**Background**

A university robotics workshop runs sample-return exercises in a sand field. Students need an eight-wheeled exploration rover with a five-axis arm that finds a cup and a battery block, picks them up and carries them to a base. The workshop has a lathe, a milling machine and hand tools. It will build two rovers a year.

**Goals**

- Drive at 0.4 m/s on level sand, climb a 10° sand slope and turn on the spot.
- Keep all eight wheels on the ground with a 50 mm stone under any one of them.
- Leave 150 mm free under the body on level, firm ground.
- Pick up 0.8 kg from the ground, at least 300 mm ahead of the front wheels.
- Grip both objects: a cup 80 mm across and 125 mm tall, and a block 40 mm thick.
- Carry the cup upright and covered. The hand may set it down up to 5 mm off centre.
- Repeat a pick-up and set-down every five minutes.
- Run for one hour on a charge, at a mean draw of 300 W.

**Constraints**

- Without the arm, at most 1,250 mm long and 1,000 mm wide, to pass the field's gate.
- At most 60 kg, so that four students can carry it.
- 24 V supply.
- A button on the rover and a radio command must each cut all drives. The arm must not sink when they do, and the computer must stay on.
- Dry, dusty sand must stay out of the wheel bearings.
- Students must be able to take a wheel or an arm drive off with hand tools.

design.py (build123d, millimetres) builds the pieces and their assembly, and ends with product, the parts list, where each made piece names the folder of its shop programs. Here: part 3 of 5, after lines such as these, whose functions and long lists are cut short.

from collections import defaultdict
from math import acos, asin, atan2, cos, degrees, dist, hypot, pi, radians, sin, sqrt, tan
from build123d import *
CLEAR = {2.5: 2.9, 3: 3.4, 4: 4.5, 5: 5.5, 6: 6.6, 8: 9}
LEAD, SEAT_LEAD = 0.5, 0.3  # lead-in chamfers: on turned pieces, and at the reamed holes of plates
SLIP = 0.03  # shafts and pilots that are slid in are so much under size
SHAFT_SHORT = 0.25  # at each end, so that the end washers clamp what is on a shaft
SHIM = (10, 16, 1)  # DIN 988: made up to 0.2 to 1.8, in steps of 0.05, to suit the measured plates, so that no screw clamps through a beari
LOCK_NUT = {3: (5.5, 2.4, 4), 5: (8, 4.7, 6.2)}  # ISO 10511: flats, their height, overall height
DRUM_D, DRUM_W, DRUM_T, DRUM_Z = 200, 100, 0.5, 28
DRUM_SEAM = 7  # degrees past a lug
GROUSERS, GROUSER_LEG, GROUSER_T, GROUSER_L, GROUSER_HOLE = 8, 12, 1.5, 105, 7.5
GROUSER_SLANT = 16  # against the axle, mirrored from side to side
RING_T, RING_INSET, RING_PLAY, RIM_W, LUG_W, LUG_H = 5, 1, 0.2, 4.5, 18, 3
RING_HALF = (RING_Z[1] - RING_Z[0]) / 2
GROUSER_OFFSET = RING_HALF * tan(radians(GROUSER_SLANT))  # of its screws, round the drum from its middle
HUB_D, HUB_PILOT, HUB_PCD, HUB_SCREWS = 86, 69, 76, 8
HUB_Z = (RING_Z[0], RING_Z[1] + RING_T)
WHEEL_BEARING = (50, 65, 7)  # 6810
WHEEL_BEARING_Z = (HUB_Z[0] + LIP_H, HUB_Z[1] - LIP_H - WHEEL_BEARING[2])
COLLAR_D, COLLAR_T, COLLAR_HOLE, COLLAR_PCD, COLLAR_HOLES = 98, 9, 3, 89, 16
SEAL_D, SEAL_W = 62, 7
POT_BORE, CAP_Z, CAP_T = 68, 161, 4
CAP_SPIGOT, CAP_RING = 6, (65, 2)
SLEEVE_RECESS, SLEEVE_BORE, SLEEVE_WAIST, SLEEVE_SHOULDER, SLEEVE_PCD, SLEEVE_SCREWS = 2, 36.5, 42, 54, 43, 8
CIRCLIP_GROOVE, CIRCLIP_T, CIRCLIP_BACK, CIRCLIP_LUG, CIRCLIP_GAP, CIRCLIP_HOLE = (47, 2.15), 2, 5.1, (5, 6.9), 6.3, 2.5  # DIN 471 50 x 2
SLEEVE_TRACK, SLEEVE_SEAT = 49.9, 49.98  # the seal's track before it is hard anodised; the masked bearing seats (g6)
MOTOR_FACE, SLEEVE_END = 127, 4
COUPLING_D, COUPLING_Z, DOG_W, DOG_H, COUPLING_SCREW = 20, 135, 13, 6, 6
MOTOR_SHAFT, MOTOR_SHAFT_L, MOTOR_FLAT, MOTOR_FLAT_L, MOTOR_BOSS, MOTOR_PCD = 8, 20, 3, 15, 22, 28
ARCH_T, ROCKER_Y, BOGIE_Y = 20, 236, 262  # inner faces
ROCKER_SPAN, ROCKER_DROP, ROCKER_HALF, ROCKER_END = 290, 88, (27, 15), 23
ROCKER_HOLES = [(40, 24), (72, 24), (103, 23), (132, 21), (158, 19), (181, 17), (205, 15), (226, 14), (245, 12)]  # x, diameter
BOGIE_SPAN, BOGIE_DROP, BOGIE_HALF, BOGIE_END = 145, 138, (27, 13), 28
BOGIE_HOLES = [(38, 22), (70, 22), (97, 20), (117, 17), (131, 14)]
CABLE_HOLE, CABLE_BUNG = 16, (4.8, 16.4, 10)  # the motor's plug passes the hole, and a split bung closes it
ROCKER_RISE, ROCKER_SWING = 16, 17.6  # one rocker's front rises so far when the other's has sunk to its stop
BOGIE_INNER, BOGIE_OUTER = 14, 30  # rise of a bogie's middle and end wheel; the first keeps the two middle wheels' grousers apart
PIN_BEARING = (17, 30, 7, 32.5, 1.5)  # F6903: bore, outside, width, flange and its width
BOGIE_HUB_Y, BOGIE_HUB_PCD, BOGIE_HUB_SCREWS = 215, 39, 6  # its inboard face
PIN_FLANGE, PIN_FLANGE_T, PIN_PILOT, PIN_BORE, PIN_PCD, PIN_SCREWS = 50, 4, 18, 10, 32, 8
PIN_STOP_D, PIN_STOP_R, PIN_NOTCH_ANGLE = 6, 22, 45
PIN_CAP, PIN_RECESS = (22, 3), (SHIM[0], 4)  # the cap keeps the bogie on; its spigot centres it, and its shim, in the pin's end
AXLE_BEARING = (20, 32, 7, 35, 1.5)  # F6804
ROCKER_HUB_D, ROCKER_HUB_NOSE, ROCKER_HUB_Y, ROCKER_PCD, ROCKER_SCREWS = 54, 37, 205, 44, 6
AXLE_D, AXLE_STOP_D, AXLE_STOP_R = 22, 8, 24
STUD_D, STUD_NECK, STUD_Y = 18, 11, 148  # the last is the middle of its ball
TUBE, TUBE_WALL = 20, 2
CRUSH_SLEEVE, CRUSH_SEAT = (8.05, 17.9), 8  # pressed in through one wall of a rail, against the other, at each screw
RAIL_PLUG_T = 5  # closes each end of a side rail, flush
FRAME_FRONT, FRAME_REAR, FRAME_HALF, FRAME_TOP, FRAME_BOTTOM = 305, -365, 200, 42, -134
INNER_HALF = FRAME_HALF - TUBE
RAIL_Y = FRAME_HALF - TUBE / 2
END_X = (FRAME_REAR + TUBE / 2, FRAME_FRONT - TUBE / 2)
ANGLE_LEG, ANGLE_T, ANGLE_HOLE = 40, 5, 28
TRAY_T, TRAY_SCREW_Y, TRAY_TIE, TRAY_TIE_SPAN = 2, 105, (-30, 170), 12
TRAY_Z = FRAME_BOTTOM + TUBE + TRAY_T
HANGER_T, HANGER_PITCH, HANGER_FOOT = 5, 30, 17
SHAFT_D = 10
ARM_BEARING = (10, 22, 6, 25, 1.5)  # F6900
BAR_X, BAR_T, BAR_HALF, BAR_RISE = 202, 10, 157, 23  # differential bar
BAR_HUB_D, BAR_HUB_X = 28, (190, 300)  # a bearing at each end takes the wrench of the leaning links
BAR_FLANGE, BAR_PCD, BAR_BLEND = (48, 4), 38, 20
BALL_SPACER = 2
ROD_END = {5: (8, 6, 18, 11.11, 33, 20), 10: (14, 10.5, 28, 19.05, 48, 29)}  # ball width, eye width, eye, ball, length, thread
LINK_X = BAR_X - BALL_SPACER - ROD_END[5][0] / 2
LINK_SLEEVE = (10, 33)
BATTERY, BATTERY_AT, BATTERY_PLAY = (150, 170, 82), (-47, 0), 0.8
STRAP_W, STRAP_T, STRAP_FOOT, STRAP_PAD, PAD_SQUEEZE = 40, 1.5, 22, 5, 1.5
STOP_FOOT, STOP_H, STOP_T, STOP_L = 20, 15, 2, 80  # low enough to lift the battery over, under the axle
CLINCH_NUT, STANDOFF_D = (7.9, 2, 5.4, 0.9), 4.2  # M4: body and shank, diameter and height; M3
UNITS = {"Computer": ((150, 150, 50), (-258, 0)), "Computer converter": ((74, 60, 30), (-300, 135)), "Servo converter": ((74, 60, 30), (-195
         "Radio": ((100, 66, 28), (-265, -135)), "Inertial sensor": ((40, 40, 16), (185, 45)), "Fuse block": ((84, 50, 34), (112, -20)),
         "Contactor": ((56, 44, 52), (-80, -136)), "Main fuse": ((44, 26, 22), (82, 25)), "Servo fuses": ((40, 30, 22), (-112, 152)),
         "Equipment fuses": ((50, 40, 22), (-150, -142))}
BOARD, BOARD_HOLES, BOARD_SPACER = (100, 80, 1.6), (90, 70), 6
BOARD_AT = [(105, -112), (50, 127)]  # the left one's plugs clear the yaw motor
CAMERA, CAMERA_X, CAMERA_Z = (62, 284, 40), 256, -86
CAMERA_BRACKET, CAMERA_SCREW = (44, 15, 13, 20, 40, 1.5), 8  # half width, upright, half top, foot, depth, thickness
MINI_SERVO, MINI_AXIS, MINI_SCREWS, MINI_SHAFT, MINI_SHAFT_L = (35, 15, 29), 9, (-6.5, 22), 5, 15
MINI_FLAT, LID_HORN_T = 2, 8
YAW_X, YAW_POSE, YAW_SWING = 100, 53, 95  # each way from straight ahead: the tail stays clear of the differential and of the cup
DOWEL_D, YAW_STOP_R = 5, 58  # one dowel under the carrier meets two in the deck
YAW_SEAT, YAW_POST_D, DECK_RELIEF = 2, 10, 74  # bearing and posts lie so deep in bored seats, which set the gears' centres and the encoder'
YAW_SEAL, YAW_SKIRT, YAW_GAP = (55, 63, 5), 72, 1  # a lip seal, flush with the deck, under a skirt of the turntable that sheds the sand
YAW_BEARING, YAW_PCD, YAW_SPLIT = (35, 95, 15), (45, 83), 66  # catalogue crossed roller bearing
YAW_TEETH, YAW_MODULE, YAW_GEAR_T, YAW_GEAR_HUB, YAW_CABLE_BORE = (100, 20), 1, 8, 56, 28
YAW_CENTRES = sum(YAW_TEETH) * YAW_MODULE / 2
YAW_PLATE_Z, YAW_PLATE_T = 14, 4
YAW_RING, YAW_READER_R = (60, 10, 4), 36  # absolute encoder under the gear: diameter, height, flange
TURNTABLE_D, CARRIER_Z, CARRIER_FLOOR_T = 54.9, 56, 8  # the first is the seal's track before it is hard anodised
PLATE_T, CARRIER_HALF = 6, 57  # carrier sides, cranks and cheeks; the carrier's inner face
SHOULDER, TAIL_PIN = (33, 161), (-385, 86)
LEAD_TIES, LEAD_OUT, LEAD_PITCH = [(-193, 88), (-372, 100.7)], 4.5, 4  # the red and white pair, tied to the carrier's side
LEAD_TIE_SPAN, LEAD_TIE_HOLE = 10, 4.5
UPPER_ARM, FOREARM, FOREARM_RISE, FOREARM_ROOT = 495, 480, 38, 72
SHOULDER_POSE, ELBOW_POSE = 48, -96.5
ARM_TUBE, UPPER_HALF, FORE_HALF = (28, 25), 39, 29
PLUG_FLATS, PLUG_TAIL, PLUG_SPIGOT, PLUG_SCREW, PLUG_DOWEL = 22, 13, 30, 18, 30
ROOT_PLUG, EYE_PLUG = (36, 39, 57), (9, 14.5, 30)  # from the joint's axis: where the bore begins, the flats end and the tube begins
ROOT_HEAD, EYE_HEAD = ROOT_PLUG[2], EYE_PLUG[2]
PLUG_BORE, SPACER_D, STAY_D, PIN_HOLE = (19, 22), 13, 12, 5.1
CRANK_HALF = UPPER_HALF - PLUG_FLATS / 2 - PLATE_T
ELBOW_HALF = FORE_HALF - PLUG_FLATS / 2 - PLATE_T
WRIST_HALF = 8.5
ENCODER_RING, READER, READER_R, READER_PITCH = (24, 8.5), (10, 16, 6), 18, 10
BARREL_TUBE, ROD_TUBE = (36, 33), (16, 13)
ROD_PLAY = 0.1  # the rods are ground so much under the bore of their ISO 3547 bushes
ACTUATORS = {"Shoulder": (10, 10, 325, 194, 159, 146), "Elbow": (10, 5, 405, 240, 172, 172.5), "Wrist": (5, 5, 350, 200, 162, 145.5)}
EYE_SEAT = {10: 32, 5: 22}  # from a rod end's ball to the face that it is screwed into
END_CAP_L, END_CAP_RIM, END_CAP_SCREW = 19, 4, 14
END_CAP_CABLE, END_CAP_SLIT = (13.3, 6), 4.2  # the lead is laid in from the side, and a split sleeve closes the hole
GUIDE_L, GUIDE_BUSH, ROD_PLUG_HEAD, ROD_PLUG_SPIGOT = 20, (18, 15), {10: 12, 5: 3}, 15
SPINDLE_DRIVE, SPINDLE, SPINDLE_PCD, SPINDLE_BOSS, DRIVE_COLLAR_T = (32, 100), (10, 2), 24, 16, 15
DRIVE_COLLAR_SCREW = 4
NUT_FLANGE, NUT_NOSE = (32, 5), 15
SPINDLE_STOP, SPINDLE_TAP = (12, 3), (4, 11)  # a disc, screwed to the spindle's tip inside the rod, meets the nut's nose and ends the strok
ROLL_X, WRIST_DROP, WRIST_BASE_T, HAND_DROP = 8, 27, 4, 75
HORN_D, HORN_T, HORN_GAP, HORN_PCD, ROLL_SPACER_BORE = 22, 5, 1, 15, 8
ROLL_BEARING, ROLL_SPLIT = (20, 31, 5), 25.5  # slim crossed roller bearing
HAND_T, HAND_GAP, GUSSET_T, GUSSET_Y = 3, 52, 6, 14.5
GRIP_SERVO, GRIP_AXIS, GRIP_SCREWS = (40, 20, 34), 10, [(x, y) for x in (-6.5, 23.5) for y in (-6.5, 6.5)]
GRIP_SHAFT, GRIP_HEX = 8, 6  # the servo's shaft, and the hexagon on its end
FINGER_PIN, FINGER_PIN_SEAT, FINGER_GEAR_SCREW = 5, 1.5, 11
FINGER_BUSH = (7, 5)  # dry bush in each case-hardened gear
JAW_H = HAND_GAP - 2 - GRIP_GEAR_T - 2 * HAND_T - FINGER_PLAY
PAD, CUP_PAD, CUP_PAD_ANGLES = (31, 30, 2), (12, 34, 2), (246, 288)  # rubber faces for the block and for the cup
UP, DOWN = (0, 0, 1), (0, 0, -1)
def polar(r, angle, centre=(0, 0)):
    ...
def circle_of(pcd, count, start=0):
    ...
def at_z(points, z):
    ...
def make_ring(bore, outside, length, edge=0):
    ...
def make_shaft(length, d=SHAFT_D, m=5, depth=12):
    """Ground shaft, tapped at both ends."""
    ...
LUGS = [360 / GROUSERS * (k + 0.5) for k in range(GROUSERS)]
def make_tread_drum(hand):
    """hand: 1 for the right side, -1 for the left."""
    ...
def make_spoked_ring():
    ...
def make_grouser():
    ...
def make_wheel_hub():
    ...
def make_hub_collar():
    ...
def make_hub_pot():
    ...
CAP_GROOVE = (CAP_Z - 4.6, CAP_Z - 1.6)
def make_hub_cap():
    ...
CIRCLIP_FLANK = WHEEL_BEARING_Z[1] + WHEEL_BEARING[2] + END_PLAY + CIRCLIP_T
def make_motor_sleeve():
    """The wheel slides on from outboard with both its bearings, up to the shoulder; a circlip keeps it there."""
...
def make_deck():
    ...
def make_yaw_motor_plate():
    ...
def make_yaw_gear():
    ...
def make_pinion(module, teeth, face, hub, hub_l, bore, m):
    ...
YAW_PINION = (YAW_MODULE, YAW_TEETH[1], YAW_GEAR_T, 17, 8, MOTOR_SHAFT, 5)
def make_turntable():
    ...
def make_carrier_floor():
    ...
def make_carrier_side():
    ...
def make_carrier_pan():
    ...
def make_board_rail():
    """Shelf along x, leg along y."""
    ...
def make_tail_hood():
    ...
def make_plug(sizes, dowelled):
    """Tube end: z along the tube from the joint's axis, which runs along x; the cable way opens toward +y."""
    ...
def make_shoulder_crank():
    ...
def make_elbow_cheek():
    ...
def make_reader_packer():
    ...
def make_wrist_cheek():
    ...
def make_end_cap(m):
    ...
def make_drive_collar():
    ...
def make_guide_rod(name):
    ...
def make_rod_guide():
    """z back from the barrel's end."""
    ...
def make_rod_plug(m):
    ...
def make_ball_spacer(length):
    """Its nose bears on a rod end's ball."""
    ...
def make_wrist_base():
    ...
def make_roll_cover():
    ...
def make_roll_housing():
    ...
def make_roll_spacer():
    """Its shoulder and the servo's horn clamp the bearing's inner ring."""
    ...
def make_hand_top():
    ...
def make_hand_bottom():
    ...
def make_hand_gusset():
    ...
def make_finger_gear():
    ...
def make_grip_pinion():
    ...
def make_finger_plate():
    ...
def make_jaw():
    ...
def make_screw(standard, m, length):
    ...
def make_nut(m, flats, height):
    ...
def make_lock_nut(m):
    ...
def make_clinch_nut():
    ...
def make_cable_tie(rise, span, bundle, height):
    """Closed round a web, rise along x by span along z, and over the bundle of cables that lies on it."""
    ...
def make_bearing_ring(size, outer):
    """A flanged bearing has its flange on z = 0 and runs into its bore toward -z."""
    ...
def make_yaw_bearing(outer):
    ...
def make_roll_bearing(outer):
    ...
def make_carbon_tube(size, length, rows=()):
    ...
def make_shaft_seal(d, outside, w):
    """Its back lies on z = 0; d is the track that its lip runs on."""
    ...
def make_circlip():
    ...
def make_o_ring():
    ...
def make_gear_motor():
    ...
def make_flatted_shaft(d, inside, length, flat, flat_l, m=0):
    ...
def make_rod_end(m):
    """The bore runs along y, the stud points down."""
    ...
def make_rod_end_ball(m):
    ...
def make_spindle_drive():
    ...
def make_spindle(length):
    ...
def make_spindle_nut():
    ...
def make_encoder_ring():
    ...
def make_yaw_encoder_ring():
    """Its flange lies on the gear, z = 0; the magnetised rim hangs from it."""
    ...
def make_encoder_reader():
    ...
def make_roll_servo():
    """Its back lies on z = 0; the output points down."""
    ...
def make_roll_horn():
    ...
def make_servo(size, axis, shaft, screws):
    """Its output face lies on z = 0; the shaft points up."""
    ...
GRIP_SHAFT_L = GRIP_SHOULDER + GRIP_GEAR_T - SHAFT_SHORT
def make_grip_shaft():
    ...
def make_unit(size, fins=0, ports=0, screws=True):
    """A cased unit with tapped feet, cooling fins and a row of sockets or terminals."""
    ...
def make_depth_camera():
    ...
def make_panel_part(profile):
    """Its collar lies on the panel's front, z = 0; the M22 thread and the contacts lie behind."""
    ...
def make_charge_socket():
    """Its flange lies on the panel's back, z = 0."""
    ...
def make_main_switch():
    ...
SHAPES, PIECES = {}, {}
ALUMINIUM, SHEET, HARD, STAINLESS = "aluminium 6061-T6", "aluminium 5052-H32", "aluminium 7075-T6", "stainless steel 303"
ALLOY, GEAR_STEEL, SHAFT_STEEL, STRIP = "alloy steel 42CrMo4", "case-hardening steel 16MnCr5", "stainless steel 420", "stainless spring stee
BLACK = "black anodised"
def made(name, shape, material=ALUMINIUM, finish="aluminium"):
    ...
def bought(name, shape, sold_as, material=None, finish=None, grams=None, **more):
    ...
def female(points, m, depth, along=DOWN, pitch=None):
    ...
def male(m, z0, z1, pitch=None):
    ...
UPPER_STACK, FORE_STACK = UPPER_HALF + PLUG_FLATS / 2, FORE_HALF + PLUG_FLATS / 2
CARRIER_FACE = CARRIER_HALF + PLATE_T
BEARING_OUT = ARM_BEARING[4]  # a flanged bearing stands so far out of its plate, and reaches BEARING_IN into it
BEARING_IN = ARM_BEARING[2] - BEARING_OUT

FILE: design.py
ELBOW_INNER, WRIST_INNER = (half + PLATE_T - BEARING_IN for half in (ELBOW_HALF, WRIST_HALF))  # from the middle to a bearing's inner face
SPACERS = {"Joint spacer": ENCODER_RING[1] - SHIM[2], "Shoulder spacer": CRANK_HALF - ROD_END[10][0] / 2, "Tail spacer": CARRIER_HALF - ROD_END[10][0] / 2,
           "Elbow spacer": 2 * ELBOW_INNER - SHIM[2], "Forearm spacer": 2 * ELBOW_HALF, "Wrist spacer": 2 * WRIST_INNER - ENCODER_RING[1] - SHIM[2],
           "Bar spacer": BAR_HUB_X[0] - BEARING_OUT - BAR_AXLE_X, "Bar sleeve": BAR_HUB_X[1] - BAR_HUB_X[0] - 2 * BEARING_IN - SHIM[2],
           "Eye spacer": FORE_HALF - PLUG_FLATS / 2 - WRIST_HALF - PLATE_T - BEARING_OUT}
BALL_SPACERS = {"Elbow ball spacer": ELBOW_HALF - ROD_END[5][0] / 2, "Wrist ball spacer": WRIST_HALF - ROD_END[5][0] / 2, "Link ball spacer": BALL_SPACER}
SHAFTS = {"Shoulder shaft": 2 * (CARRIER_FACE + BEARING_OUT), "Tail shaft": 2 * CARRIER_FACE, "Crank shaft": 2 * (CRANK_HALF + PLATE_T), "Elbow shaft": 2 * UPPER_STACK,
          "Forearm shaft": 2 * FORE_STACK, "Bar axle": FRAME_FRONT - BAR_AXLE_X + 2 * HANGER_T}  # the length of what each carries
ROD_ENDS = {5: "Small", 10: "Large"}
TIES = {"Leg cable tie": tie_at(BOGIE_SPAN, BOGIE_DROP, BOGIE_HALF, BOGIE_HOLES[2]), "Crown cable tie": tie_at(BOGIE_SPAN, BOGIE_DROP, BOGIE_HALF, BOGIE_HOLES[0]),
        "Rocker cable tie": tie_at(ROCKER_SPAN, ROCKER_DROP, ROCKER_HALF, ROCKER_HOLES[2], -1)}
WHEEL_CABLE = 5
YAW_POST_L = FRAME_TOP - YAW_PLATE_Z - YAW_PLATE_T + 2 * YAW_SEAT


def make_link_sleeve():
    return make_ring(5, *LINK_SLEEVE, LEAD)


def make_spacer(name):
    return make_ring(SHAFT_D + 0.1, SPACER_D, SPACERS[name])


def make_joint_shaft(name):
    return make_shaft(SHAFTS[name] - 2 * SHAFT_SHORT, SHAFT_D - SLIP)


def make_crush_sleeve():
    return make_ring(CLEAR[5], *CRUSH_SLEEVE, SEAT_LEAD)


def make_spindle_stop():
    return make_ring(CLEAR[SPINDLE_TAP[0]], *SPINDLE_STOP)


def make_strap_pad():
    return make_pad(BATTERY[1] - 20, STRAP_W, STRAP_PAD)


def make_yaw_post():
    return make_shaft(YAW_POST_L, YAW_POST_D - SLIP, 4, 9.5)


def make_carrier_stay():
    return make_shaft(2 * CARRIER_HALF, STAY_D)


def make_finger_pin():
    return make_shaft(HAND_GAP + FINGER_PIN_SEAT, FINGER_PIN - SLIP, 3, 8)


def make_jaw_post():
    return make_shaft(JAW_H, FINGER_PIN, 3, 7)

def list_made_pieces():
    made("Right tread drum", make_tread_drum(1), STRIP, "stainless steel")
    made("Left tread drum", make_tread_drum(-1), STRIP, "stainless steel")
    made("Spoked ring", make_spoked_ring())
    made("Grouser", make_grouser(), "aluminium 6063-T6")
    made("Wheel hub", make_wheel_hub())
    made("Hub collar", make_hub_collar())
    made("Hub pot", make_hub_pot())
    made("Hub cap", make_hub_cap())
    made("Motor sleeve", make_motor_sleeve())
    made("Wheel coupling", make_wheel_coupling(), STAINLESS, "stainless steel")
    made("Bogie arch", make_bogie_arch())
    made("Rocker arch", make_rocker_arch())
    made("Bogie pin", make_bogie_pin(), STAINLESS, "stainless steel")
    made("Pin cap", make_pin_cap(), STAINLESS, "stainless steel")
    made("Bogie hub", make_bogie_hub())
    made("Rocker hub", make_rocker_hub())
    made("Rocker axle", make_rocker_axle(), HARD)
    made("Axle spacer", make_axle_spacer())
    made("Axle block", make_axle_block())
    made("Rocker stud", make_rocker_stud(), ALLOY, "zinc steel")
    made("Differential bar", make_differential_bar(), HARD)
    made("Bar hub", make_bar_hub(), finish=BLACK)
    made("Hanger", make_hanger())
    made("Link sleeve", make_link_sleeve())
    for name, shape in (("Top side rail", make_top_side_rail()), ("Bottom side rail", make_bottom_side_rail()), *[(name, make_cross_rail(bolts)) for name, bolts in CROSS_RAILS.items()],
                        ("Frame post", make_frame_post()), ("Corner angle", make_corner_angle()), ("Battery stop", make_battery_stop()), ("Lid bracket", make_lid_bracket()),
                        ("Board rail", make_board_rail())):
        made(name, shape, "aluminium 6063-T6")
    made("Crush sleeve", make_crush_sleeve())
    made("Post insert", make_post_insert())
    made("Rail plug", make_rail_plug())
    made("Tray", make_tray(), SHEET)
    made("Battery strap", make_battery_strap(), SHEET)
    made("Strap pad", make_strap_pad(), "foam", "black rubber")
    made("Camera bracket", make_camera_bracket(), SHEET)
    made("Rear panel", make_rear_panel(), SHEET)
    made("Motor board", make_motor_board(), "FR4", "green plastic")
    made("Cup shelf", make_cup_shelf())
    made("Shelf gusset", make_shelf_gusset())
    made("Cup dish", make_cup_dish())
    made("Cup post", make_cup_post())
    made("Post gusset", make_post_gusset())
    made("Cup lid", make_cup_lid(), "PA12", "grey plastic")
    made("Lid horn", make_lid_horn(), HARD)
    made("Deck", make_deck())
    made("Yaw motor plate", make_yaw_motor_plate())
    made("Yaw post", make_yaw_post())
    made("Yaw gear", make_yaw_gear(), HARD)
    made("Yaw pinion", make_pinion(*YAW_PINION), ALLOY, "blackened steel")
    for name, shape in (("Turntable", make_turntable()), ("Carrier floor", make_carrier_floor()), ("Carrier side", make_carrier_side()), ("Carrier stay", make_carrier_stay()),
                        ("Root plug", make_plug(ROOT_PLUG, True)), ("Eye plug", make_plug(EYE_PLUG, False)), ("Shoulder crank", make_shoulder_crank()), ("Elbow cheek", make_elbow_cheek()),
                        ("Wrist cheek", make_wrist_cheek()), ("Large end cap", make_end_cap(10)), ("Small end cap", make_end_cap(5)), ("Rod guide", make_rod_guide()), ("Wrist base", make_wrist_base())):
        made(name, shape, finish=BLACK)
    made("Carrier pan", make_carrier_pan(), SHEET, BLACK)
    made("Reader packer", make_reader_packer(), finish=BLACK)
    made("Tail hood", make_tail_hood(), "PA12", "black plastic")
    made("Drive collar", make_drive_collar(), finish="clear anodised aluminium")
    made("Spindle stop", make_spindle_stop(), STAINLESS, "stainless steel")
    for m, size in ROD_ENDS.items():
        made(f"{size} rod plug", make_rod_plug(m), finish="clear anodised aluminium")
    for name in ACTUATORS:
        made(f"{name} guide rod", make_guide_rod(name), STAINLESS, "ground steel")
    for name in SPACERS:
        made(name, make_spacer(name))
    for name, length in BALL_SPACERS.items():
        made(name, make_ball_spacer(length), STAINLESS, "stainless steel")
    for name in SHAFTS:
        made(name, make_joint_shaft(name), SHAFT_STEEL, "ground steel")
    made("Roll cover", make_roll_cover(), finish=BLACK)
    made("Roll housing", make_roll_housing(), finish=BLACK)
    made("Roll spacer", make_roll_spacer())
    made("Hand top", make_hand_top())
    made("Hand bottom", make_hand_bottom())
    made("Hand gusset", make_hand_gusset())
    made("Finger pin", make_finger_pin(), SHAFT_STEEL, "ground steel")
    made("Jaw post", make_jaw_post(), STAINLESS, "stainless steel")
    made("Finger gear", make_finger_gear(), GEAR_STEEL, "blackened steel")
    made("Grip pinion", make_grip_pinion(), GEAR_STEEL, "blackened steel")
    made("Finger plate", make_finger_plate())
    made("Jaw", make_jaw(), "PA12", "black plastic")
    made("Jaw pad", make_pad(*PAD), "rubber", "black rubber")
    made("Cup pad", make_pad(*CUP_PAD), "rubber", "black rubber")


def carbon_tube(name, size, length, rows=(), ground=False):
    sold_as = f"woven carbon fibre tube {size[0]} x {size[1]}, supplied {length:g} long" + " and cross-drilled" * bool(rows) + " and ground outside" * ground
    bought(name, make_carbon_tube(size, length, rows), sold_as, "carbon fibre", "#1a1a1c plastic", round(pi / 4 * (size[0] ** 2 - size[1] ** 2) * length * 1.55e-3))


def list_bought_pieces():
    motor = "planetary gear motor 36 x 110 with encoder, 24 V 1 A, 100:1, 60 rpm, 3 N m"
    bought("Gear motor", make_gear_motor(), motor, "steel and zinc", "grey zinc steel", 409, threads=female(at_z(circle_of(MOTOR_PCD, 4, 45), 0), 3, 7))
    bought("Gear motor shaft", make_flatted_shaft(MOTOR_SHAFT, 7, MOTOR_SHAFT_L, MOTOR_FLAT, MOTOR_FLAT_L), motor, "steel C45", "steel", 11)
    for name, size, sold_as, grams in (("Wheel bearing", WHEEL_BEARING, "sealed ball bearing 6810-2RS", 52), ("Pin bearing", PIN_BEARING, "flanged ball bearing F6903-2RS", 21),
                                       ("Axle bearing", AXLE_BEARING, "flanged ball bearing F6804-2RS", 21), ("Arm bearing", ARM_BEARING, "flanged ball bearing F6900-2RS", 11)):
        for ring, share in (("outer", 0.65), ("inner", 0.35)):
            bought(f"{name} {ring} ring", make_bearing_ring(size, ring == "outer"), f"{sold_as}, {size[0]} x {size[1]} x {size[2]}", "bearing steel", "steel", round(grams * share))
    crossed = "crossed roller bearing RU66UU with bolt holes, sealed on both sides, 35 x 95 x 15"
    bought("Yaw bearing outer ring", make_yaw_bearing(True), crossed, "bearing steel", "ground steel", 371)
    bought("Yaw bearing inner ring", make_yaw_bearing(False), crossed, "bearing steel", "ground steel", 249, threads=female(at_z(circle_of(YAW_PCD[0], 8), 0), 4, YAW_BEARING[2], UP))
    for ring, grams in (("outer", 9), ("inner", 6)):
        bought(f"Roll bearing {ring} ring", make_roll_bearing(ring == "outer"), "slim crossed roller bearing {} x {} x {}".format(*ROLL_BEARING), "bearing steel", "ground steel", grams)
    # A lip seal is sold 0.3 over its bore and 1 under its shaft, and drawn as fitted
    bought("Shaft seal", make_shaft_seal(SLEEVE_TRACK, SEAL_D, SEAL_W), "rotary shaft seal 50 x 62 x 7, type A, nbr", "rubber NBR", "black rubber", 12)
    bought("Yaw seal", make_shaft_seal(TURNTABLE_D, *YAW_SEAL[1:]), "rotary shaft seal {} x {} x {}, nbr".format(*YAW_SEAL), "rubber NBR", "black rubber", 7)
    bought("Wheel circlip", make_circlip(), "shaft circlip DIN 471 50 x 2, groove 47 x 2.15", "spring steel", "blackened steel", 9.8, flexible=True)
    bought("Cap O-ring", make_o_ring(), "ORING {}x{}".format(*CAP_RING), "rubber NBR", "black rubber")
    for name, m, grams in (("Small rod end", 5, (9, 4)), ("Large rod end", 10, (48, 15))):
        sold_as, (length, thread) = f"rod end M{m}, male, right-hand, bore {m}", ROD_END[m][4:]
        bought(name, make_rod_end(m), sold_as, "zinc steel", "zinc steel", grams[0], threads=male(m, -length, thread - length))
        bought(f"{name} ball", make_rod_end_ball(m), sold_as, "bearing steel", "chrome", grams[1])
    bought("Guide bush", make_ring(ROD_TUBE[0], *GUIDE_BUSH), "wrapped composite bush 16 x 18 x 15", "mild steel strip with sintered bronze and PTFE lining", "steel", 6)
    bought("Finger bush", make_ring(FINGER_PIN, *FINGER_BUSH, SEAT_LEAD), "wrapped composite bush 5 x 7 x 5", "mild steel strip with sintered bronze and PTFE lining", "steel", 0.7)
    bought("Cable sleeve", make_ring(4.1, END_CAP_CABLE[1] + 0.3, 16), "split rubber grommet sleeve 4 x 6 x 16", "rubber", "black rubber", 0.3)
    bought("Cable bung", make_ring(*CABLE_BUNG), "split rubber cable bung for a 16 mm hole and a 5 mm cable, 10 long", "rubber", "black rubber", 2)
    # One size of tie, drawn as it closes at each place
    for name, (_, _, rise) in TIES.items():
        shape = make_cable_tie(rise, ARCH_T, WHEEL_CABLE * (2 if "Rocker" in name else 1) + 0.6, WHEEL_CABLE + 0.3)
        bought(name, shape, "cable tie 3.6 x 140, nylon, 180 N", "PA66", "black plastic", 0.5, flexible=True)
    shape = make_cable_tie(TRAY_T, TRAY_TIE_SPAN, 2 * WHEEL_CABLE + 0.6, 2 * WHEEL_CABLE + 0.6)
    bought("Tray cable tie", shape, "cable tie 3.6 x 140, nylon, 180 N", "PA66", "black plastic", 0.5, flexible=True)
    shape = make_cable_tie(PLATE_T, LEAD_TIE_SPAN, 2 * LEAD_PITCH, LEAD_OUT + LEAD_PITCH / 2)
    bought("Lead cable tie", shape, "cable tie 3.6 x 140, nylon, 180 N", "PA66", "black plastic", 0.5, flexible=True)
    carbon_tube("Upper arm tube", ARM_TUBE, UPPER_ARM - ROOT_HEAD - EYE_HEAD)
    carbon_tube("Forearm tube", ARM_TUBE, FOREARM - FOREARM_ROOT - ROOT_HEAD - EYE_HEAD)
    for name, (rear, front, end, rod, face, spindle) in ACTUATORS.items():
        start = EYE_SEAT[rear] + END_CAP_RIM
        carbon_tube(f"{name} barrel", BARREL_TUBE, end - END_CAP_RIM - start, (END_CAP_SCREW - END_CAP_RIM, face + DRIVE_COLLAR_SCREW - start))
        carbon_tube(f"{name} rod", (ROD_TUBE[0] - ROD_PLAY, ROD_TUBE[1]), rod - NUT_FLANGE[1] - EYE_SEAT[front] - ROD_PLUG_HEAD[front], ground=True)
        rating = "270 N, 60 mm/s" if name == "Wrist" else "900 N, 18 mm/s"
        unit = f"lead screw drive 32 mm: gear motor 24 V 60 W with encoder and thrust bearings, Tr10 x 2 self-locking, {spindle} long, tip tapped M{SPINDLE_TAP[0]}, with flange nut, {rating}, 15% duty"
        bought(f"{name} drive", make_spindle_drive(), unit, "steel", "black paint", 330, threads=female(at_z(circle_of(SPINDLE_PCD, 4), 0), 3, 7))
        bought(f"{name} spindle", make_spindle(spindle), unit, "stainless steel", "steel", round(spindle * 0.53), threads=female([(0, 0, spindle)], *SPINDLE_TAP))
        bought(f"{name} spindle nut", make_spindle_nut(), unit, "bronze", "brass", 36)
    reader_threads = female([(0, side * READER_PITCH / 2, 0) for side in (-1, 1)], 2.5, 5, UP)
    for name, ring, sizes, grams in (("Encoder", make_encoder_ring(), "24, bore 10", 12), ("Yaw encoder", make_yaw_encoder_ring(), "60, bore 35", 74)):
        encoder = f"absolute magnetic encoder ring and reader {sizes}, 5 V"
        bought(f"{name} ring", ring, encoder, "stainless steel", "blackened steel", grams)
        bought(f"{name} reader", make_encoder_reader(), encoder, "PBT", "black plastic", 3, threads=reader_threads)
    servo = "bus servo 54 x 32 x 27, metal gears, 7.4 V 2.3 A, 4.5 N m stall"
    bought("Roll servo", make_roll_servo(), servo, "aluminium and PA6", "#2b2b30 plastic", 72)
    bought("Roll servo horn", make_roll_horn(), servo, "aluminium", "aluminium", 6, threads=female(at_z(circle_of(HORN_PCD, 4, 45), 0), 2.5, HORN_T, UP))
    servo = "bus servo 40 x 20 x 34, steel gears, hexagon shaft, 7.4 V 3.5 A, 6 N m stall"
    bought("Grip servo", make_servo(GRIP_SERVO, GRIP_AXIS, GRIP_SHAFT, GRIP_SCREWS), servo, "aluminium", "#3a3a40 plastic", 72, threads=female(at_z(GRIP_SCREWS, 0), 2.5, 6))
    bought("Grip servo shaft", make_grip_shaft(), servo, "steel", "steel", 5, threads=female([(0, 0, GRIP_SHAFT_L)], 3, 8))
    servo = "bus servo 35 x 15 x 29, metal gears, 7.4 V 1.8 A, 2.7 N m stall"
    bought("Mini servo", make_servo(MINI_SERVO, MINI_AXIS, MINI_SHAFT, [(x, 0) for x in MINI_SCREWS]), servo, "aluminium", "#3a3a40 plastic", 38, threads=female([(x, 0, 0) for x in MINI_SCREWS], 2.5, 6))
    bought("Mini servo shaft", make_flatted_shaft(MINI_SHAFT, 6, MINI_SHAFT_L, MINI_FLAT, MINI_SHAFT_L - 4, 2.5), servo, "steel", "steel", 3, threads=female([(0, 0, MINI_SHAFT_L)], 2.5, 6))
    bought("Battery", make_unit(BATTERY, ports=2, screws=False), "lithium-ion battery pack 7S 24 V 15 Ah, 40 A, with protection board, thermistor and fused charge port", "cells in a PC-ABS case", "black plastic", 2300)
    for name, sold_as, finish, grams, fins, ports in (
            ("Computer", "fanless embedded computer 12 V 45 W with USB, Ethernet and RS-485", BLACK, 950, 10, 6),
            ("Computer converter", "DC-DC converter 24 V to 12 V, 10 A", BLACK, 190, 5, 2), ("Servo converter", "DC-DC converter 24 V to 7.4 V, 10 A, with servo bus hub", BLACK, 190, 5, 2),
            ("Radio", "wireless bridge 5.8 GHz with radio stop contact, 12 V 8 W", "black plastic", 160, 0, 4), ("Inertial sensor", "inertial measurement unit, USB 5 V", "#d9731a plastic", 35, 0, 1),
            ("Main fuse", "bolt-down fuse 40 A, 58 V, in a covered holder", "black plastic", 40, 0, 0),
            ("Servo fuses", "covered blade fuse holder 32 V, two ways, with fuses of 5 A and 2 A", "black plastic", 30, 0, 2),
            ("Equipment fuses", "covered blade fuse holder 32 V, three ways with negative bus, with fuses of 7.5 A, 2 A and 2 A", "black plastic", 45, 0, 0),
            ("Fuse block", "covered blade fuse block 32 V, six ways on two buses, with negative bus", "#2244aa plastic", 110, 0, 3), ("Contactor", "DC contactor 60 A, coil 24 V with suppressor", "black plastic", 180, 0, 2)):
        size = UNITS[name][0]
        bought(name, make_unit(size, fins, ports), sold_as, "cased electronics", finish, grams, threads=female(at_z(unit_screws(size), 0), 4, 8, UP))
    bought("Depth camera", make_depth_camera(), "colour and depth camera with USB socket and supply socket, 12 V 12 W", "ABS", "#111114 plastic", 420, threads=female([(side * CAMERA_SCREW, 0, 0) for side in (-1, 1)], 4, 8, UP))
    mushroom = [(29.5, 0), (29.5, 11), (20, 11), (20, 20), (40, 20), (40, 33), (30, 39), (0, 39)]
    bought("Stop button", make_panel_part(mushroom), "emergency stop button 22 mm, 40 mm head, twist release, 2 NC", "PA6", "#c0281e plastic", 56, threads=male(22, 0, -13, 1.5))
    bought("Main switch", make_main_switch(), "battery switch 22 mm, 48 V 60 A", "PA6", "black plastic", 70, threads=male(22, 0, -13, 1.5))
    bought("Charge socket", make_charge_socket(), "GX aviation connector, 16 mm panel socket, 3 pins, 125 V, 7 A", "zinc", "chrome", 12, threads=male(16, 0, 11.5, 1))
    bought("Panel nut", make_ring(22, 29, 6), "panel fixing ring M22 x 1.5", "PA6", "black plastic", 4, threads=female([(0, 0, 6)], 22, 6, pitch=1.5))
    bought("Socket nut", make_nut(16, 18, 2), "panel nut M16 x 1", "brass", "chrome", 1.4, threads=female([(0, 0, 2)], 16, 2, pitch=1))
    bought("Standoff", make_ring(3, STANDOFF_D, TRAY_T + BOARD_SPACER), f"STANDOFF M3x{TRAY_T + BOARD_SPACER}")
    bought("Clinch nut", make_clinch_nut(), "CLINCH M4")
    bought("Tie rod", make_ring(0, 5, TIE_ROD_L), f"threaded rod M5 x {TIE_ROD_L}", "stainless steel", "steel", 24, threads=male(5, 0, TIE_ROD_L))
    for m in LOCK_NUT:
        bought(f"Lock nut M{m}", make_lock_nut(m), f"ISO10511 M{m}")
    bought("Thin nut M5", make_nut(5, 8, 2.5), "ISO4035 M5")
    bought("Thin nut M10", make_nut(10, 16, 5), "ISO4035 M10")
    bought("Nylon washer", make_ring(5.3, 10, 1), "NYLON M5")
    for name, (bore, d, t) in WASHERS.items():
        bought(name, make_ring(bore, d, t), f"{'shim ring DIN 988' if 'Shim' in name else 'large washer ISO 7093'}, {bore:g} x {d} x {t:g}", "stainless steel", "stainless steel", round(pi / 4 * (d * d - bore * bore) * t * 7.9e-3, 1))
    for name, (d, length) in DOWELS.items():
        bought(name, make_ring(0, d, length, 0.4), f"hardened dowel pin {d} m6 x {length}, steel, ISO 8734", "hardened steel, 60 HRC", "ground steel", round(pi / 4 * d * d * length * 7.85e-3, 1))


TIE_ROD_L = 190
WASHERS = {"Washer M3": (3.2, 9, 0.8), "Washer M5": (5.3, 15, 1.2), "Washer M6": (6.4, 18, 1.6), "Washer M8": (8.4, 24, 2), "Shim": SHIM}
DOWELS = {"Bogie stop pin": (PIN_STOP_D, 24), "Rocker stop pin": (AXLE_STOP_D, 32), "Yaw stop pin": (DOWEL_D, 12), "Crank dowel": (DOWEL_D, 16)}
SCREW_NAMES = {"ISO4762": "Cap screw", "ISO7380": "Button screw", "ISO10642": "Sunk screw", "ISO4026": "Set screw"}
CAP, BUTTON, SUNK, SET = SCREW_NAMES


def screw_piece(standard, m, length, dark=False):
    """Every screw without a lock nut is set with medium thread locker; those through rod ends and spindle stops are class 12.9."""
    name = f"{'Black ' + SCREW_NAMES[standard].lower() if dark else SCREW_NAMES[standard]} M{m}x{length}"
    if name not in PIECES:
        bought(name, make_screw(standard, m, length), f"{standard} M{m}x{length}", finish="blackened steel" if dark else "zinc steel")
    return name


# ================================================================ assembly
PLACES, BODIES = defaultdict(list), defaultdict(list, frame=[])
JOINS, JOINTS, STOPS, LOOPS, COUPLES, DRIVES, CABLES, TYRES = [], [], [], [], [], [], [], []
X, Y, MINUS_X, MINUS_Y = (1, 0, 0), (0, 1, 0), (-1, 0, 0), (0, -1, 0)
FLIP = Rot(180, 0, 0)
SUSPENSION = {"holds_by": "load"}  # the ground sets these joints


def facing(point, way, x=None):
    """The place whose z runs along way."""
    return Plane(point, x_dir=x, z_dir=way).location


def copies(name):
    return [place * SHAPES[name] for place in PLACES[name]]


class Bench:
    """A sub-assembly: its frame, the body that its pieces belong to, and its steps."""

    def __init__(self, name, frame, body):
        self.name, self.frame, self.body, self.steps = name, frame, body, []

    def sub(self, name, place=Location(), body=None):
        return Bench(f"{self.name}, {name}", self.frame * place, body or self.body)

    def point(self, p):
        return list((self.frame * Pos(*p)).position)

    def way(self, v):
        return [round(c, 12) for c in (self.frame * Pos(*v)).position - self.frame.position]

    def add(self, piece, place=Location(), body=None):
        PLACES[piece].append(self.frame * place)
        BODIES[body or self.body].append(name := f"{piece}-{len(PLACES[piece])}")
        return name

    def step(self, names, way=None, travel=0, **more):
        self.steps.append({"put": names, **({"from": self.way(way), "travel": travel} if way else {}), **more})
        return names

    def put(self, piece, place=Location(), way=None, travel=0, body=None):
        return self.step([self.add(piece, place, body)], way, travel)[0]

    def several(self, piece, points, way, travel, body=None, x=None):
        return self.step([self.add(piece, facing(p, way, x), body) for p in points], way, travel)

    def screws(self, standard, m, length, points, way, body=None, dark=False):
        """points: where the heads bear; way: out of the holes."""
        return self.several(screw_piece(standard, m, length, dark), points, way, length + 2, body)

    def fit(self, group, way=None, travel=0):
        self.steps.append({"group": group.name, "steps": group.steps})
        self.step(["@" + group.name], way, travel)

    def bearing(self, name, place, way, travel, outer, inner):
        return self.step([self.add(f"{name} outer ring", place, outer), self.add(f"{name} inner ring", place, inner)], way, travel)

    def shaft_ends(self, half, at=(0, 0), body=None):
        for side in (-1, 1):
            self.several("Washer M5", [(*at, side * half)], (0, 0, side), 5, body)
            self.screws(BUTTON, 5, 10, [(*at, side * (half + WASHERS["Washer M5"][2]))], (0, 0, side), body)

    def cable_tie(self, piece, plate, place):
        # Ties and bungs go on last, with the cables; the order lists them with the piece that carries them
        join(plate, self.step([self.add(piece, place)], in_place="tied")[0], "tie")

    def arch_tie(self, piece, plate, side, face):
        (x, y), heading, _ = TIES[piece]
        self.cable_tie(piece, plate, Pos(side * x, y, face) * Rot(0, 0, 90 + side * (heading - 90)))

    def joint(self, name, on, moves, at=(0, 0, 0), axis=UP, kind="hinge", **more):
        JOINTS.append({"name": name, "type": kind, "on": on, "moves": moves, "at": self.point(at), "axis": self.way(axis), **more})


def join(a, b, how):
    JOINS.append([a, b, how])


def drive(joint, by, rated, peak, speed, **more):
    """A spindle drive's torque is that at its shortest lever, and its speed that at the longest."""
    DRIVES.append({"joint": joint, "by": by, "rated": rated, "peak": peak, "speed": speed, **more})


def mesh_angle(angle, teeth, heading, mate_teeth):
    """How a gear stands that meshes with one turned to angle, seen from that one along heading."""
    return heading + 180 + 180 / mate_teeth + (heading - angle) * teeth / mate_teeth


TIP = (GROUSER_HOLE * cos(radians(GROUSER_SLANT)) + GROUSER_L / 2 * sin(radians(GROUSER_SLANT)), DRUM_D / 2 + GROUSER_LEG)
WHEEL_POSE = degrees(atan2(*TIP)) - 90  # a grouser's corner points straight down
AXLE_HEIGHT = hypot(*TIP) + BOGIE_DROP + ROCKER_DROP
BODY = Pos(0, 0, AXLE_HEIGHT)
PLANAR = Rot(90, 0, 0)  # x along, y up, z toward the right-hand side
SIDES = {"right": (BODY * PLANAR, 1), "left": (BODY * Rot(0, 0, 180) * PLANAR, -1)}  # frame, and the sign of its x that is forward
TURRET = BODY * Pos(YAW_X, 0, 0) * Rot(0, 0, YAW_POSE)
UPPER = TURRET * PLANAR * Pos(*SHOULDER) * Rot(0, 0, SHOULDER_POSE)
FORE = UPPER * Pos(UPPER_ARM, 0) * Rot(0, 0, ELBOW_POSE)
WRIST = FORE * Pos(FOREARM, FOREARM_RISE) * Rot(0, 0, -SHOULDER_POSE - ELBOW_POSE)
ROLL = WRIST * Rot(-90, 0, 0) * Pos(ROLL_X, 0, 0)
HAND = ROLL * Pos(0, 0, -HAND_DROP)


def wheel_unit(bogie, end, name, forward):
    unit = Bench(name, bogie.frame * Pos(*end, BOGIE_FACE), bogie.body)
    spin = Rot(0, 0, WHEEL_POSE)
    unit.put("Motor sleeve")
    motor = unit.step([unit.add("Gear motor", Pos(0, 0, MOTOR_FACE)), unit.add("Gear motor shaft", Pos(0, 0, MOTOR_FACE) * spin, name)], DOWN, 160)
    unit.screws(CAP, 3, 10, at_z(circle_of(MOTOR_PCD, 4, 45), MOTOR_FACE + SLEEVE_END), UP)

    tread = unit.sub("tread", spin, name)
    hub = tread.put("Wheel hub")
    for z, way in zip(WHEEL_BEARING_Z, (DOWN, UP)):
        join(hub, tread.bearing("Wheel bearing", Pos(0, 0, z), way, 15, name, bogie.body)[0], "press")
    middle = DRUM_Z + DRUM_W / 2
    for end in (-1, 1):
        tread.put("Spoked ring", Pos(0, 0, middle + end * RING_HALF) * (FLIP if end == forward else Location()) * Pos(0, 0, -RING_T / 2), (0, 0, end), 10)
        if end < 0:
            drum = tread.put(f"{'Right' if forward > 0 else 'Left'} tread drum", Pos(0, 0, DRUM_Z) * Rot(0, 0, LUGS[0] + DRUM_SEAM), UP, 110)
    for lug in LUGS:
        tread.screws(BUTTON, 2.5, 5, [(*polar(DRUM_D / 2, lug), middle + end * RING_HALF) for end in (-1, 1)], (*polar(1, lug), 0))
    stations = [360 / GROUSERS * k for k in range(GROUSERS)]
    lying = Pos(DRUM_D / 2, 0, middle) * Rot(forward * GROUSER_SLANT, 0, 0) * facing((0, 0, 0), DOWN, Y) * Pos(-GROUSER_HOLE, 0, -GROUSER_L / 2)
    TYRES.append([name, drum])
    for a in stations:
        out = (*polar(1, a), 0)
        TYRES[-1].append(tread.put("Grouser", Rot(0, 0, a) * lying, out, 10))
        heads = [(*polar(-forward * end * GROUSER_OFFSET, a + 90, polar(DRUM_D / 2 + GROUSER_T, a)), middle + end * RING_HALF) for end in (-1, 1)]
        tread.screws(BUTTON, 2.5, 6, heads, out)
    unit.fit(tread, UP, 120)
    unit.put("Wheel circlip", Pos(0, 0, CIRCLIP_FLANK - CIRCLIP_T), UP, 30)

    collar = unit.sub("collar", spin, name)
    join(collar.put("Hub collar"), collar.put("Shaft seal", Pos(0, 0, HUB_Z[0] - COLLAR_T), DOWN, 10), "press")
    unit.fit(collar, DOWN, 40)
    cap = unit.sub("cap", spin, name)
    cap.put("Hub cap")
    cap.step([cap.add("Cap O-ring", Pos(0, 0, sum(CAP_GROOVE) / 2))], DOWN, 8)
    turning = unit.sub("hub", spin, name)
    turning.steps = unit.steps
    turning.screws(CAP, 3, 20, at_z(circle_of(HUB_PCD, HUB_SCREWS), HUB_Z[0] - COLLAR_T), DOWN)
    turning.put("Wheel coupling", Pos(0, 0, COUPLING_Z), UP, 20)
    turning.screws(SET, 5, 6, [(MOTOR_FLAT + 6, 0, COUPLING_Z + COUPLING_SCREW)], X)
    turning.put("Hub pot", way=UP, travel=45)
    unit.fit(cap, UP, 15)
    turning.screws(CAP, 3, 50, at_z(circle_of(HUB_PCD, HUB_SCREWS), CAP_Z + CAP_T), UP)
    unit.joint(name, bogie.body, name, (0, 0, middle), (0, 0, -forward))
    drive(name, motor, 3, 8, 300)
    return unit


def bogie_unit(rocker, end, heading, name, forward):
    bogie = Bench(name, rocker.frame * Pos(*end), name)
    plate = bogie.put("Bogie arch", Pos(0, 0, BOGIE_Y))
    pin = bogie.put("Bogie pin", Pos(0, 0, BOGIE_Y) * Rot(0, 0, heading), DOWN, 25)
    bogie.screws(CAP, 3, 20, at_z(circle_of(PIN_PCD, PIN_SCREWS), BOGIE_FACE - PIN_COUNTERBORE[1]), UP, dark=True)
    for wheel in BOGIE_ENDS:
        bogie.fit(wheel_unit(bogie, wheel, name.replace("bogie", "leading wheel" if wheel[0] * forward > 0 else "trailing wheel"), forward), UP, 10)
        bogie.screws(CAP, 3, 25, [(wheel[0] + x, wheel[1] + y, BOGIE_Y) for x, y in circle_of(SLEEVE_PCD, SLEEVE_SCREWS)], DOWN, dark=True)
        join(plate, bogie.put("Cable bung", Pos(*wheel, BOGIE_Y), DOWN, 12), "press")
        bogie.arch_tie("Leg cable tie", plate, wheel[0] / BOGIE_SPAN, BOGIE_Y)
    bogie.arch_tie("Crown cable tie", plate, end[0] / ROCKER_SPAN, BOGIE_Y)
    return bogie, pin

def rocker_unit(side):
    frame, forward = SIDES[side]
    rocker = Bench(f"{side} rocker", frame, f"{side} rocker")
    plate = rocker.put("Rocker arch", Pos(0, 0, ROCKER_Y))
    hub = rocker.put("Rocker hub", Pos(0, 0, ROCKER_HUB_Y), DOWN, 20)
    rocker.screws(BUTTON, 3, 30, at_z(circle_of(ROCKER_PCD, ROCKER_SCREWS), ROCKER_FACE), UP, dark=True)
    for z, way in ((ROCKER_HUB_Y, DOWN), (ROCKER_HUB_END, UP)):
        join(hub, rocker.bearing("Axle bearing", facing((0, 0, z), way), way, 12, rocker.body, "frame")[0], "press")
    stud = (forward * STUD_AT[0], STUD_AT[1])
    rocker.put("Rocker stud", Pos(*stud, ROCKER_Y), DOWN, 22)
    rocker.put("Washer M6", Pos(*stud, ROCKER_FACE), UP, 5)
    rocker.screws(BUTTON, 6, 12, [(*stud, ROCKER_FACE + WASHERS["Washer M6"][2])], UP)
    rocker.joint(rocker.body, "frame", rocker.body, (0, 0, ROCKER_Y), (0, 0, forward), range=[-ROCKER_SWING, ROCKER_RISE], **SUSPENSION)
    for end, notch, heading, stop_at in zip(ROCKER_ENDS, PIN_NOTCH_HEADING, PIN_STOP_HEADING, PIN_STOPS):
        front = end[0] * forward > 0
        name, swing = f"{side} {'front' if front else 'rear'} bogie", [-BOGIE_INNER, BOGIE_OUTER] if front else [-BOGIE_OUTER, BOGIE_INNER]
        join(plate, rocker.bearing("Pin bearing", Pos(*end, ROCKER_FACE), UP, 10, rocker.body, name)[0], "press")
        stop = rocker.put("Bogie stop pin", Pos(*stop_at, BOGIE_Y - 0.5 - DOWELS["Bogie stop pin"][1]), UP, 20)
        join(plate, stop, "press")
        boss = rocker.sub(f"{name} hub", Pos(*end, BOGIE_HUB_Y) * Rot(0, 0, heading))
        join(boss.put("Bogie hub"), boss.bearing("Pin bearing", FLIP, DOWN, 10, rocker.body, name)[0], "press")
        rocker.fit(boss, DOWN, 10)
        rocker.screws(CAP, 3, 30, at_z(bogie_hub_screws(heading, end), BOGIE_HUB_Y), DOWN, dark=True)
        rocker.joint(name, rocker.body, name, (*end, ROCKER_FACE), (0, 0, forward), range=swing, **SUSPENSION)
        bogie, pin = bogie_unit(rocker, end, notch, name, forward)
        STOPS.extend({"joint": name, "at": at, "between": [pin, stop]} for at in swing)
        rocker.fit(bogie, UP, 55)
        cap = rocker.sub(f"{name} cap", Pos(*end, PIN_CAP_Y), name)
        cap.put("Pin cap")
        cap.put("Shim", way=UP, travel=6)
        rocker.fit(cap, DOWN, 8)
        rocker.screws(BUTTON, 6, 20, [(*end, PIN_CAP_Y - PIN_CAP[1])], DOWN, name, dark=True)
        rocker.arch_tie("Rocker cable tie", plate, end[0] / ROCKER_SPAN, ROCKER_Y)
    return rocker, hub


def sleeved(bench, label, piece, place, level, plumb, side=1):
    """A rail with a crush sleeve pressed into each hole that takes a level or a plumb screw; a side rail's ends are plugged."""
    rail, floor = bench.sub(label, place), TUBE_WALL - TUBE / 2
    tube = rail.put(piece)
    for way, stations in ((X, level), ((0, side, 0), plumb)):
        for sleeve in stations and rail.several("Crush sleeve", [(way[0] * floor, way[1] * floor, z) for z in stations], way, TUBE):
            join(tube, sleeve, "press")
    if piece not in CROSS_RAILS:
        for z, way in ((0, DOWN), (FRAME_FRONT - FRAME_REAR - RAIL_PLUG_T, UP)):
            join(tube, rail.put("Rail plug", Pos(0, 0, z), way, 10), "glue")
    return rail


def ladder(bench, z, side_rail, bolts, rails, pieces):
    """Two side rails with cross rails and corner angles between them; pieces: each cross rail, and where it is bolted level and plumb."""
    from_rear, from_right = lambda xs: [x - FRAME_REAR for x in xs], lambda ys: [y + INNER_HALF for y in ys]
    sides = [sleeved(bench, f"side rail {side}", side_rail, facing((FRAME_REAR, side * RAIL_Y, z), X, Y), from_rear(angle_screws(rails)), from_rear((*END_X, *bolts)), 1 if z > 0 else -1)
             for side in (-1, 1)]
    bench.fit(sides[0])
    for (x, way), (piece, level, plumb) in zip(rails, pieces):
        level = [ANGLE_HOLE, 2 * INNER_HALF - ANGLE_HOLE, *from_right(level)]
        bench.fit(sleeved(bench, f"cross rail {x:g}", piece, facing((x, -INNER_HALF, z), Y, MINUS_X), level, from_right(plumb)), UP, 25)
    bench.fit(sides[1], Y, 25)
    for (x, way), screw_x in zip(rails, angle_screws(rails)):
        for side in (-1, 1):
            corner = (x + way * TUBE / 2, side * INNER_HALF, z + way * side * TUBE / 2)
            bench.put("Corner angle", facing(corner, (0, 0, -way * side), (way, 0, 0)), UP, 25)
            bench.screws(BUTTON, 5, 25, [(screw_x, side * FRAME_HALF, z)], (0, side, 0))
        bench.screws(BUTTON, 5, 25, [(x - way * TUBE / 2, side * (INNER_HALF - ANGLE_HOLE), z) for side in (-1, 1)], (-way, 0, 0))


def tray_unit(frame):
    tray, under = frame.sub("tray"), TRAY_Z - TRAY_T
    plate = tray.put("Tray", Pos(0, 0, under))
    standoffs = [tray.add("Standoff", Pos(*p, under)) for at in BOARD_AT for p in board_screws(at)]
    for insert in tray.step(standoffs, DOWN, 10) + tray.several("Clinch nut", at_z(STRAP_SCREWS + STOP_SCREWS, under), DOWN, 5):
        join(plate, insert, "press")
    for side in (-1, 1):
        tray.cable_tie("Tray cable tie", plate, facing((TRAY_TIE[0], side * TRAY_TIE[1] - TRAY_TIE_SPAN / 2, under), Y, UP))
    return tray


def equipment(bench):
    under = TRAY_Z - TRAY_T
    for name, (size, at) in UNITS.items():
        bench.put(name, Pos(*at, TRAY_Z), UP, 20)
        bench.screws(BUTTON, 4, 8, at_z(unit_screws(size, at), under), DOWN)
    for at in BOARD_AT:
        bench.put("Motor board", Pos(*at, TRAY_Z + BOARD_SPACER) * Rot(0, 0, 180 * (at[1] > 0)), UP, 20)
        bench.screws(BUTTON, 3, 6, at_z(board_screws(at), TRAY_Z + BOARD_SPACER + BOARD[2]), UP)
    for side in (-1, 1):
        bench.put("Battery stop", facing((BATTERY_AT[0] + side * (BATTERY[0] / 2 + BATTERY_PLAY), BATTERY_AT[1] + side * STOP_L / 2, TRAY_Z), (0, -side, 0), (side, 0, 0)), UP, 10)
    bench.screws(BUTTON, 4, 6, at_z(STOP_SCREWS, TRAY_Z + STOP_T), UP)
    bench.put("Battery", Pos(*BATTERY_AT, TRAY_Z), UP, 30)
    strap = bench.sub("strap", Pos(*BATTERY_AT, TRAY_Z) * Rot(0, 0, 90))
    join(strap.put("Battery strap"), strap.put("Strap pad", Pos(0, 0, BATTERY[2] - PAD_SQUEEZE), DOWN, 90), "glue")
    bench.fit(strap, UP, 90)
    bench.screws(BUTTON, 4, 6, at_z(STRAP_SCREWS, TRAY_Z + STRAP_T), UP)
    camera = bench.sub("camera", Pos(CAMERA_X, 0, 0))
    bracket = camera.put("Camera bracket", Pos(0, 0, TRAY_Z) * Rot(0, 0, 90))
    for nut in camera.several("Clinch nut", [(0, side * BRACKET_SCREW_Y, TRAY_Z + CAMERA_BRACKET[5]) for side in (-1, 1)], UP, 5):
        join(bracket, nut, "press")
    camera.put("Depth camera", Pos(0, 0, CAMERA_Z), UP, 10)
    camera.screws(BUTTON, 4, 8, [(side * CAMERA_SCREW, 0, CAMERA_Z - CAMERA_BRACKET[5]) for side in (-1, 1)], DOWN)
    bench.fit(camera, UP, 20)
    bench.screws(BUTTON, 4, 6, [(CAMERA_X, side * BRACKET_SCREW_Y, under) for side in (-1, 1)], DOWN)


YAW_RANGE, DECK_STOPS = [side * YAW_SWING - YAW_POSE for side in (-1, 1)], []


def yaw_unit(frame):
    deck = frame.sub("yaw drive", Pos(YAW_X, 0, 0))
    plate = deck.put("Deck", Pos(0, 0, FRAME_TOP))
    for stop in deck.several("Yaw stop pin", at_z(YAW_STOPS, CARRIER_Z - YAW_GAP - DOWELS["Yaw stop pin"][1]), UP, 10):
        join(plate, stop, "press")
        DECK_STOPS.append(stop)
    join(plate, deck.put("Yaw seal", Pos(0, 0, DECK_TOP) * FLIP, UP, 10), "press")
    deck.step([deck.add("Yaw bearing outer ring", Pos(0, 0, YAW_BEARING_Z)), deck.add("Yaw bearing inner ring", Pos(0, 0, YAW_BEARING_Z) * Rot(0, 0, YAW_POSE), "turret")], DOWN, 10)
    deck.screws(CAP, 4, 16, at_z(circle_of(YAW_PCD[1], 8), YAW_BEARING_Z + 4.4), DOWN)
    gear = deck.put("Yaw gear", Pos(0, 0, YAW_GEAR_Z) * Rot(0, 0, YAW_POSE), DOWN, 10, "turret")
    deck.put("Yaw encoder ring", Pos(0, 0, YAW_GEAR_Z) * Rot(0, 0, YAW_POSE), DOWN, 10, "turret")
    deck.screws(BUTTON, 4, 20, at_z(circle_of(YAW_PCD[0], 4, YAW_POSE), YAW_GEAR_Z - YAW_RING[2]), DOWN, "turret")
    unit = deck.sub("motor", Pos(0, YAW_CENTRES, 0))
    angle = mesh_angle(YAW_POSE, YAW_TEETH[0], 90, YAW_TEETH[1])
    unit.put("Yaw motor plate", Pos(0, 0, YAW_PLATE_Z))
    motor = unit.step([unit.add("Gear motor", Pos(0, 0, YAW_PLATE_Z)), unit.add("Gear motor shaft", Pos(0, 0, YAW_PLATE_Z) * Rot(0, 0, angle), "yaw pinion")], DOWN, 25)
    unit.screws(SUNK, 3, 10, at_z(circle_of(MOTOR_PCD, 4, 45), YAW_PLATE_Z + YAW_PLATE_T), UP)
    unit.put("Yaw encoder reader", facing((0, YAW_READER_Y, YAW_PLATE_Z), DOWN, Y), DOWN, 10)
    unit.screws(SUNK, 2.5, 8, at_z(YAW_READER_SCREWS, YAW_PLATE_Z + YAW_PLATE_T), UP)
    pinion = unit.put("Yaw pinion", Pos(0, 0, YAW_GEAR_Z) * Rot(0, 0, angle), UP, 20, "yaw pinion")
    unit.screws(SET, 5, 6, [(*polar(MOTOR_FLAT + 6, angle), YAW_GEAR_Z + YAW_GEAR_T + YAW_PINION[4] / 2)], (*polar(1, angle), 0), "yaw pinion")
    deck.several("Yaw post", at_z(YAW_POST_AT, YAW_SEAT_Z), DOWN, 10)
    deck.screws(BUTTON, 4, 14, at_z(YAW_POST_AT, DECK_TOP), UP)
    deck.fit(unit, DOWN, 25)
    deck.screws(BUTTON, 4, 10, at_z(YAW_POST_AT, YAW_PLATE_Z), DOWN)
    deck.joint("yaw", "frame", "turret", (0, 0, FRAME_TOP), range=YAW_RANGE)
    unit.joint("yaw pinion", "frame", "yaw pinion", (0, 0, YAW_GEAR_Z))
    COUPLES.append({"follows": "yaw pinion", "drive": "yaw", "ratio": -YAW_TEETH[0] / YAW_TEETH[1], "between": [pinion, gear]})
    drive("yaw", motor, 12, 24, 60)
    return deck


BAR_SWING, LINK_SWING = 22, 32  # what the rockers' stops leave them; a link leans 12 degrees out of its eyes' planes, which allow 13


def differential(frame):
    unit = frame.sub("differential", facing((0, 0, 0), X, Y))  # x to the left, y up, z forward
    bar = unit.sub("bar", body="differential bar")
    hub = bar.put("Bar hub", Pos(0, 0, BAR_HUB_X[0]))
    join(hub, bar.bearing("Arm bearing", facing((0, 0, BAR_HUB_X[0]), DOWN), DOWN, 8, bar.body, "frame")[0], "press")
    bar.put("Bar axle", Pos(0, 0, BAR_AXLE_X - HANGER_T + SHAFT_SHORT), DOWN, 130, "frame")
    bar.put("Bar sleeve", Pos(0, 0, BAR_HUB_X[0] + BEARING_IN), UP, 120, "frame")
    bar.put("Shim", Pos(0, 0, BAR_HUB_X[1] - BEARING_IN - SHIM[2]), UP, 20, "frame")
    join(hub, bar.bearing("Arm bearing", Pos(0, 0, BAR_HUB_X[1]), UP, 20, bar.body, "frame")[0], "press")
    bar.put("Differential bar", Pos(0, 0, BAR_X), DOWN, 35)
    bar.screws(CAP, 4, 12, at_z(BAR_SCREWS, BAR_X + BAR_T + BAR_FLANGE[1]), UP)
    unit.joint("differential", "frame", bar.body, (0, 0, BAR_X), range=[-BAR_SWING, BAR_SWING], **SUSPENSION)
    for side, y in (("right", -BAR_HALF), ("left", BAR_HALF)):
        top, foot = Vector(LINK_X, y, BAR_RISE), Vector(STUD_AT[0], y / BAR_HALF * STUD_Y, STUD_AT[1])
        length, along = (top - foot).length, (top - foot).normalized()
        link = Bench(f"{side} link", BODY * facing(foot, along, Vector(Y).cross(along)), f"{side} link")
        link.put("Link sleeve", Pos(0, 0, (length - LINK_SLEEVE[1]) / 2))
        for way, eye, ball, carrier in ((DOWN, FLIP, link.frame.inverse() * BODY * facing(foot, Y), f"{side} rocker"), (UP, Pos(0, 0, length) * Rot(0, 0, 90), link.frame.inverse() * BODY * facing(top, X), bar.body)):
            end = link.sub("top" if way == UP else "foot")
            end.step([end.add("Small rod end", eye), end.add("Small rod end ball", ball, carrier)])
            end.several("Thin nut M5", [(0, 0, (length + way[2] * LINK_SLEEVE[1]) / 2)], way, 22)
            end.steps[-1]["from"] = [-v for v in end.steps[-1]["from"]]
            link.fit(end, way, 20)
        bar.several("Link ball spacer", [(y, BAR_RISE, BAR_X - BALL_SPACER)], UP, 5)
        bar.steps[-1]["from"] = bar.way(DOWN)
        bar.fit(link, DOWN, 15)
        bar.screws(CAP, 5, 20, [(y, BAR_RISE, LINK_X - ROD_END[5][0] / 2)], DOWN)
        # Only the turn about the pin goes so far; the lean across it is 13 at most
        frame.joint(link.body, bar.body, link.body, top, along, "ball", range=[-LINK_SWING, LINK_SWING], holds_by="load")
        LOOPS.append({"between": [link.body, f"{side} rocker"], "at": frame.point(foot), "axis": list(Y), "type": "ball"})
    unit.fit(bar)
    unit.put("Bar spacer", Pos(0, 0, BAR_AXLE_X), DOWN, 15)
    unit.put("Bar spacer", Pos(0, 0, FRAME_FRONT - SPACERS["Bar spacer"]), UP, 15)
    unit.put("Hanger", Pos(0, 0, BAR_AXLE_X - HANGER_T), DOWN, 10)
    unit.several("Washer M5", [(0, 0, BAR_AXLE_X - HANGER_T)], DOWN, 5)
    unit.screws(BUTTON, 5, 10, [(0, 0, BAR_AXLE_X - HANGER_T - WASHERS["Washer M5"][2])], DOWN)
    return unit


def bolted(bench, points, way, grip, length):
    """M5 screws with nuts; points: where the heads bear."""
    bench.screws(BUTTON, 5, length, points, way)
    back = -Vector(way)
    bench.several("Lock nut M5", [Vector(p) + back * grip for p in points], tuple(back), length - grip + 8)
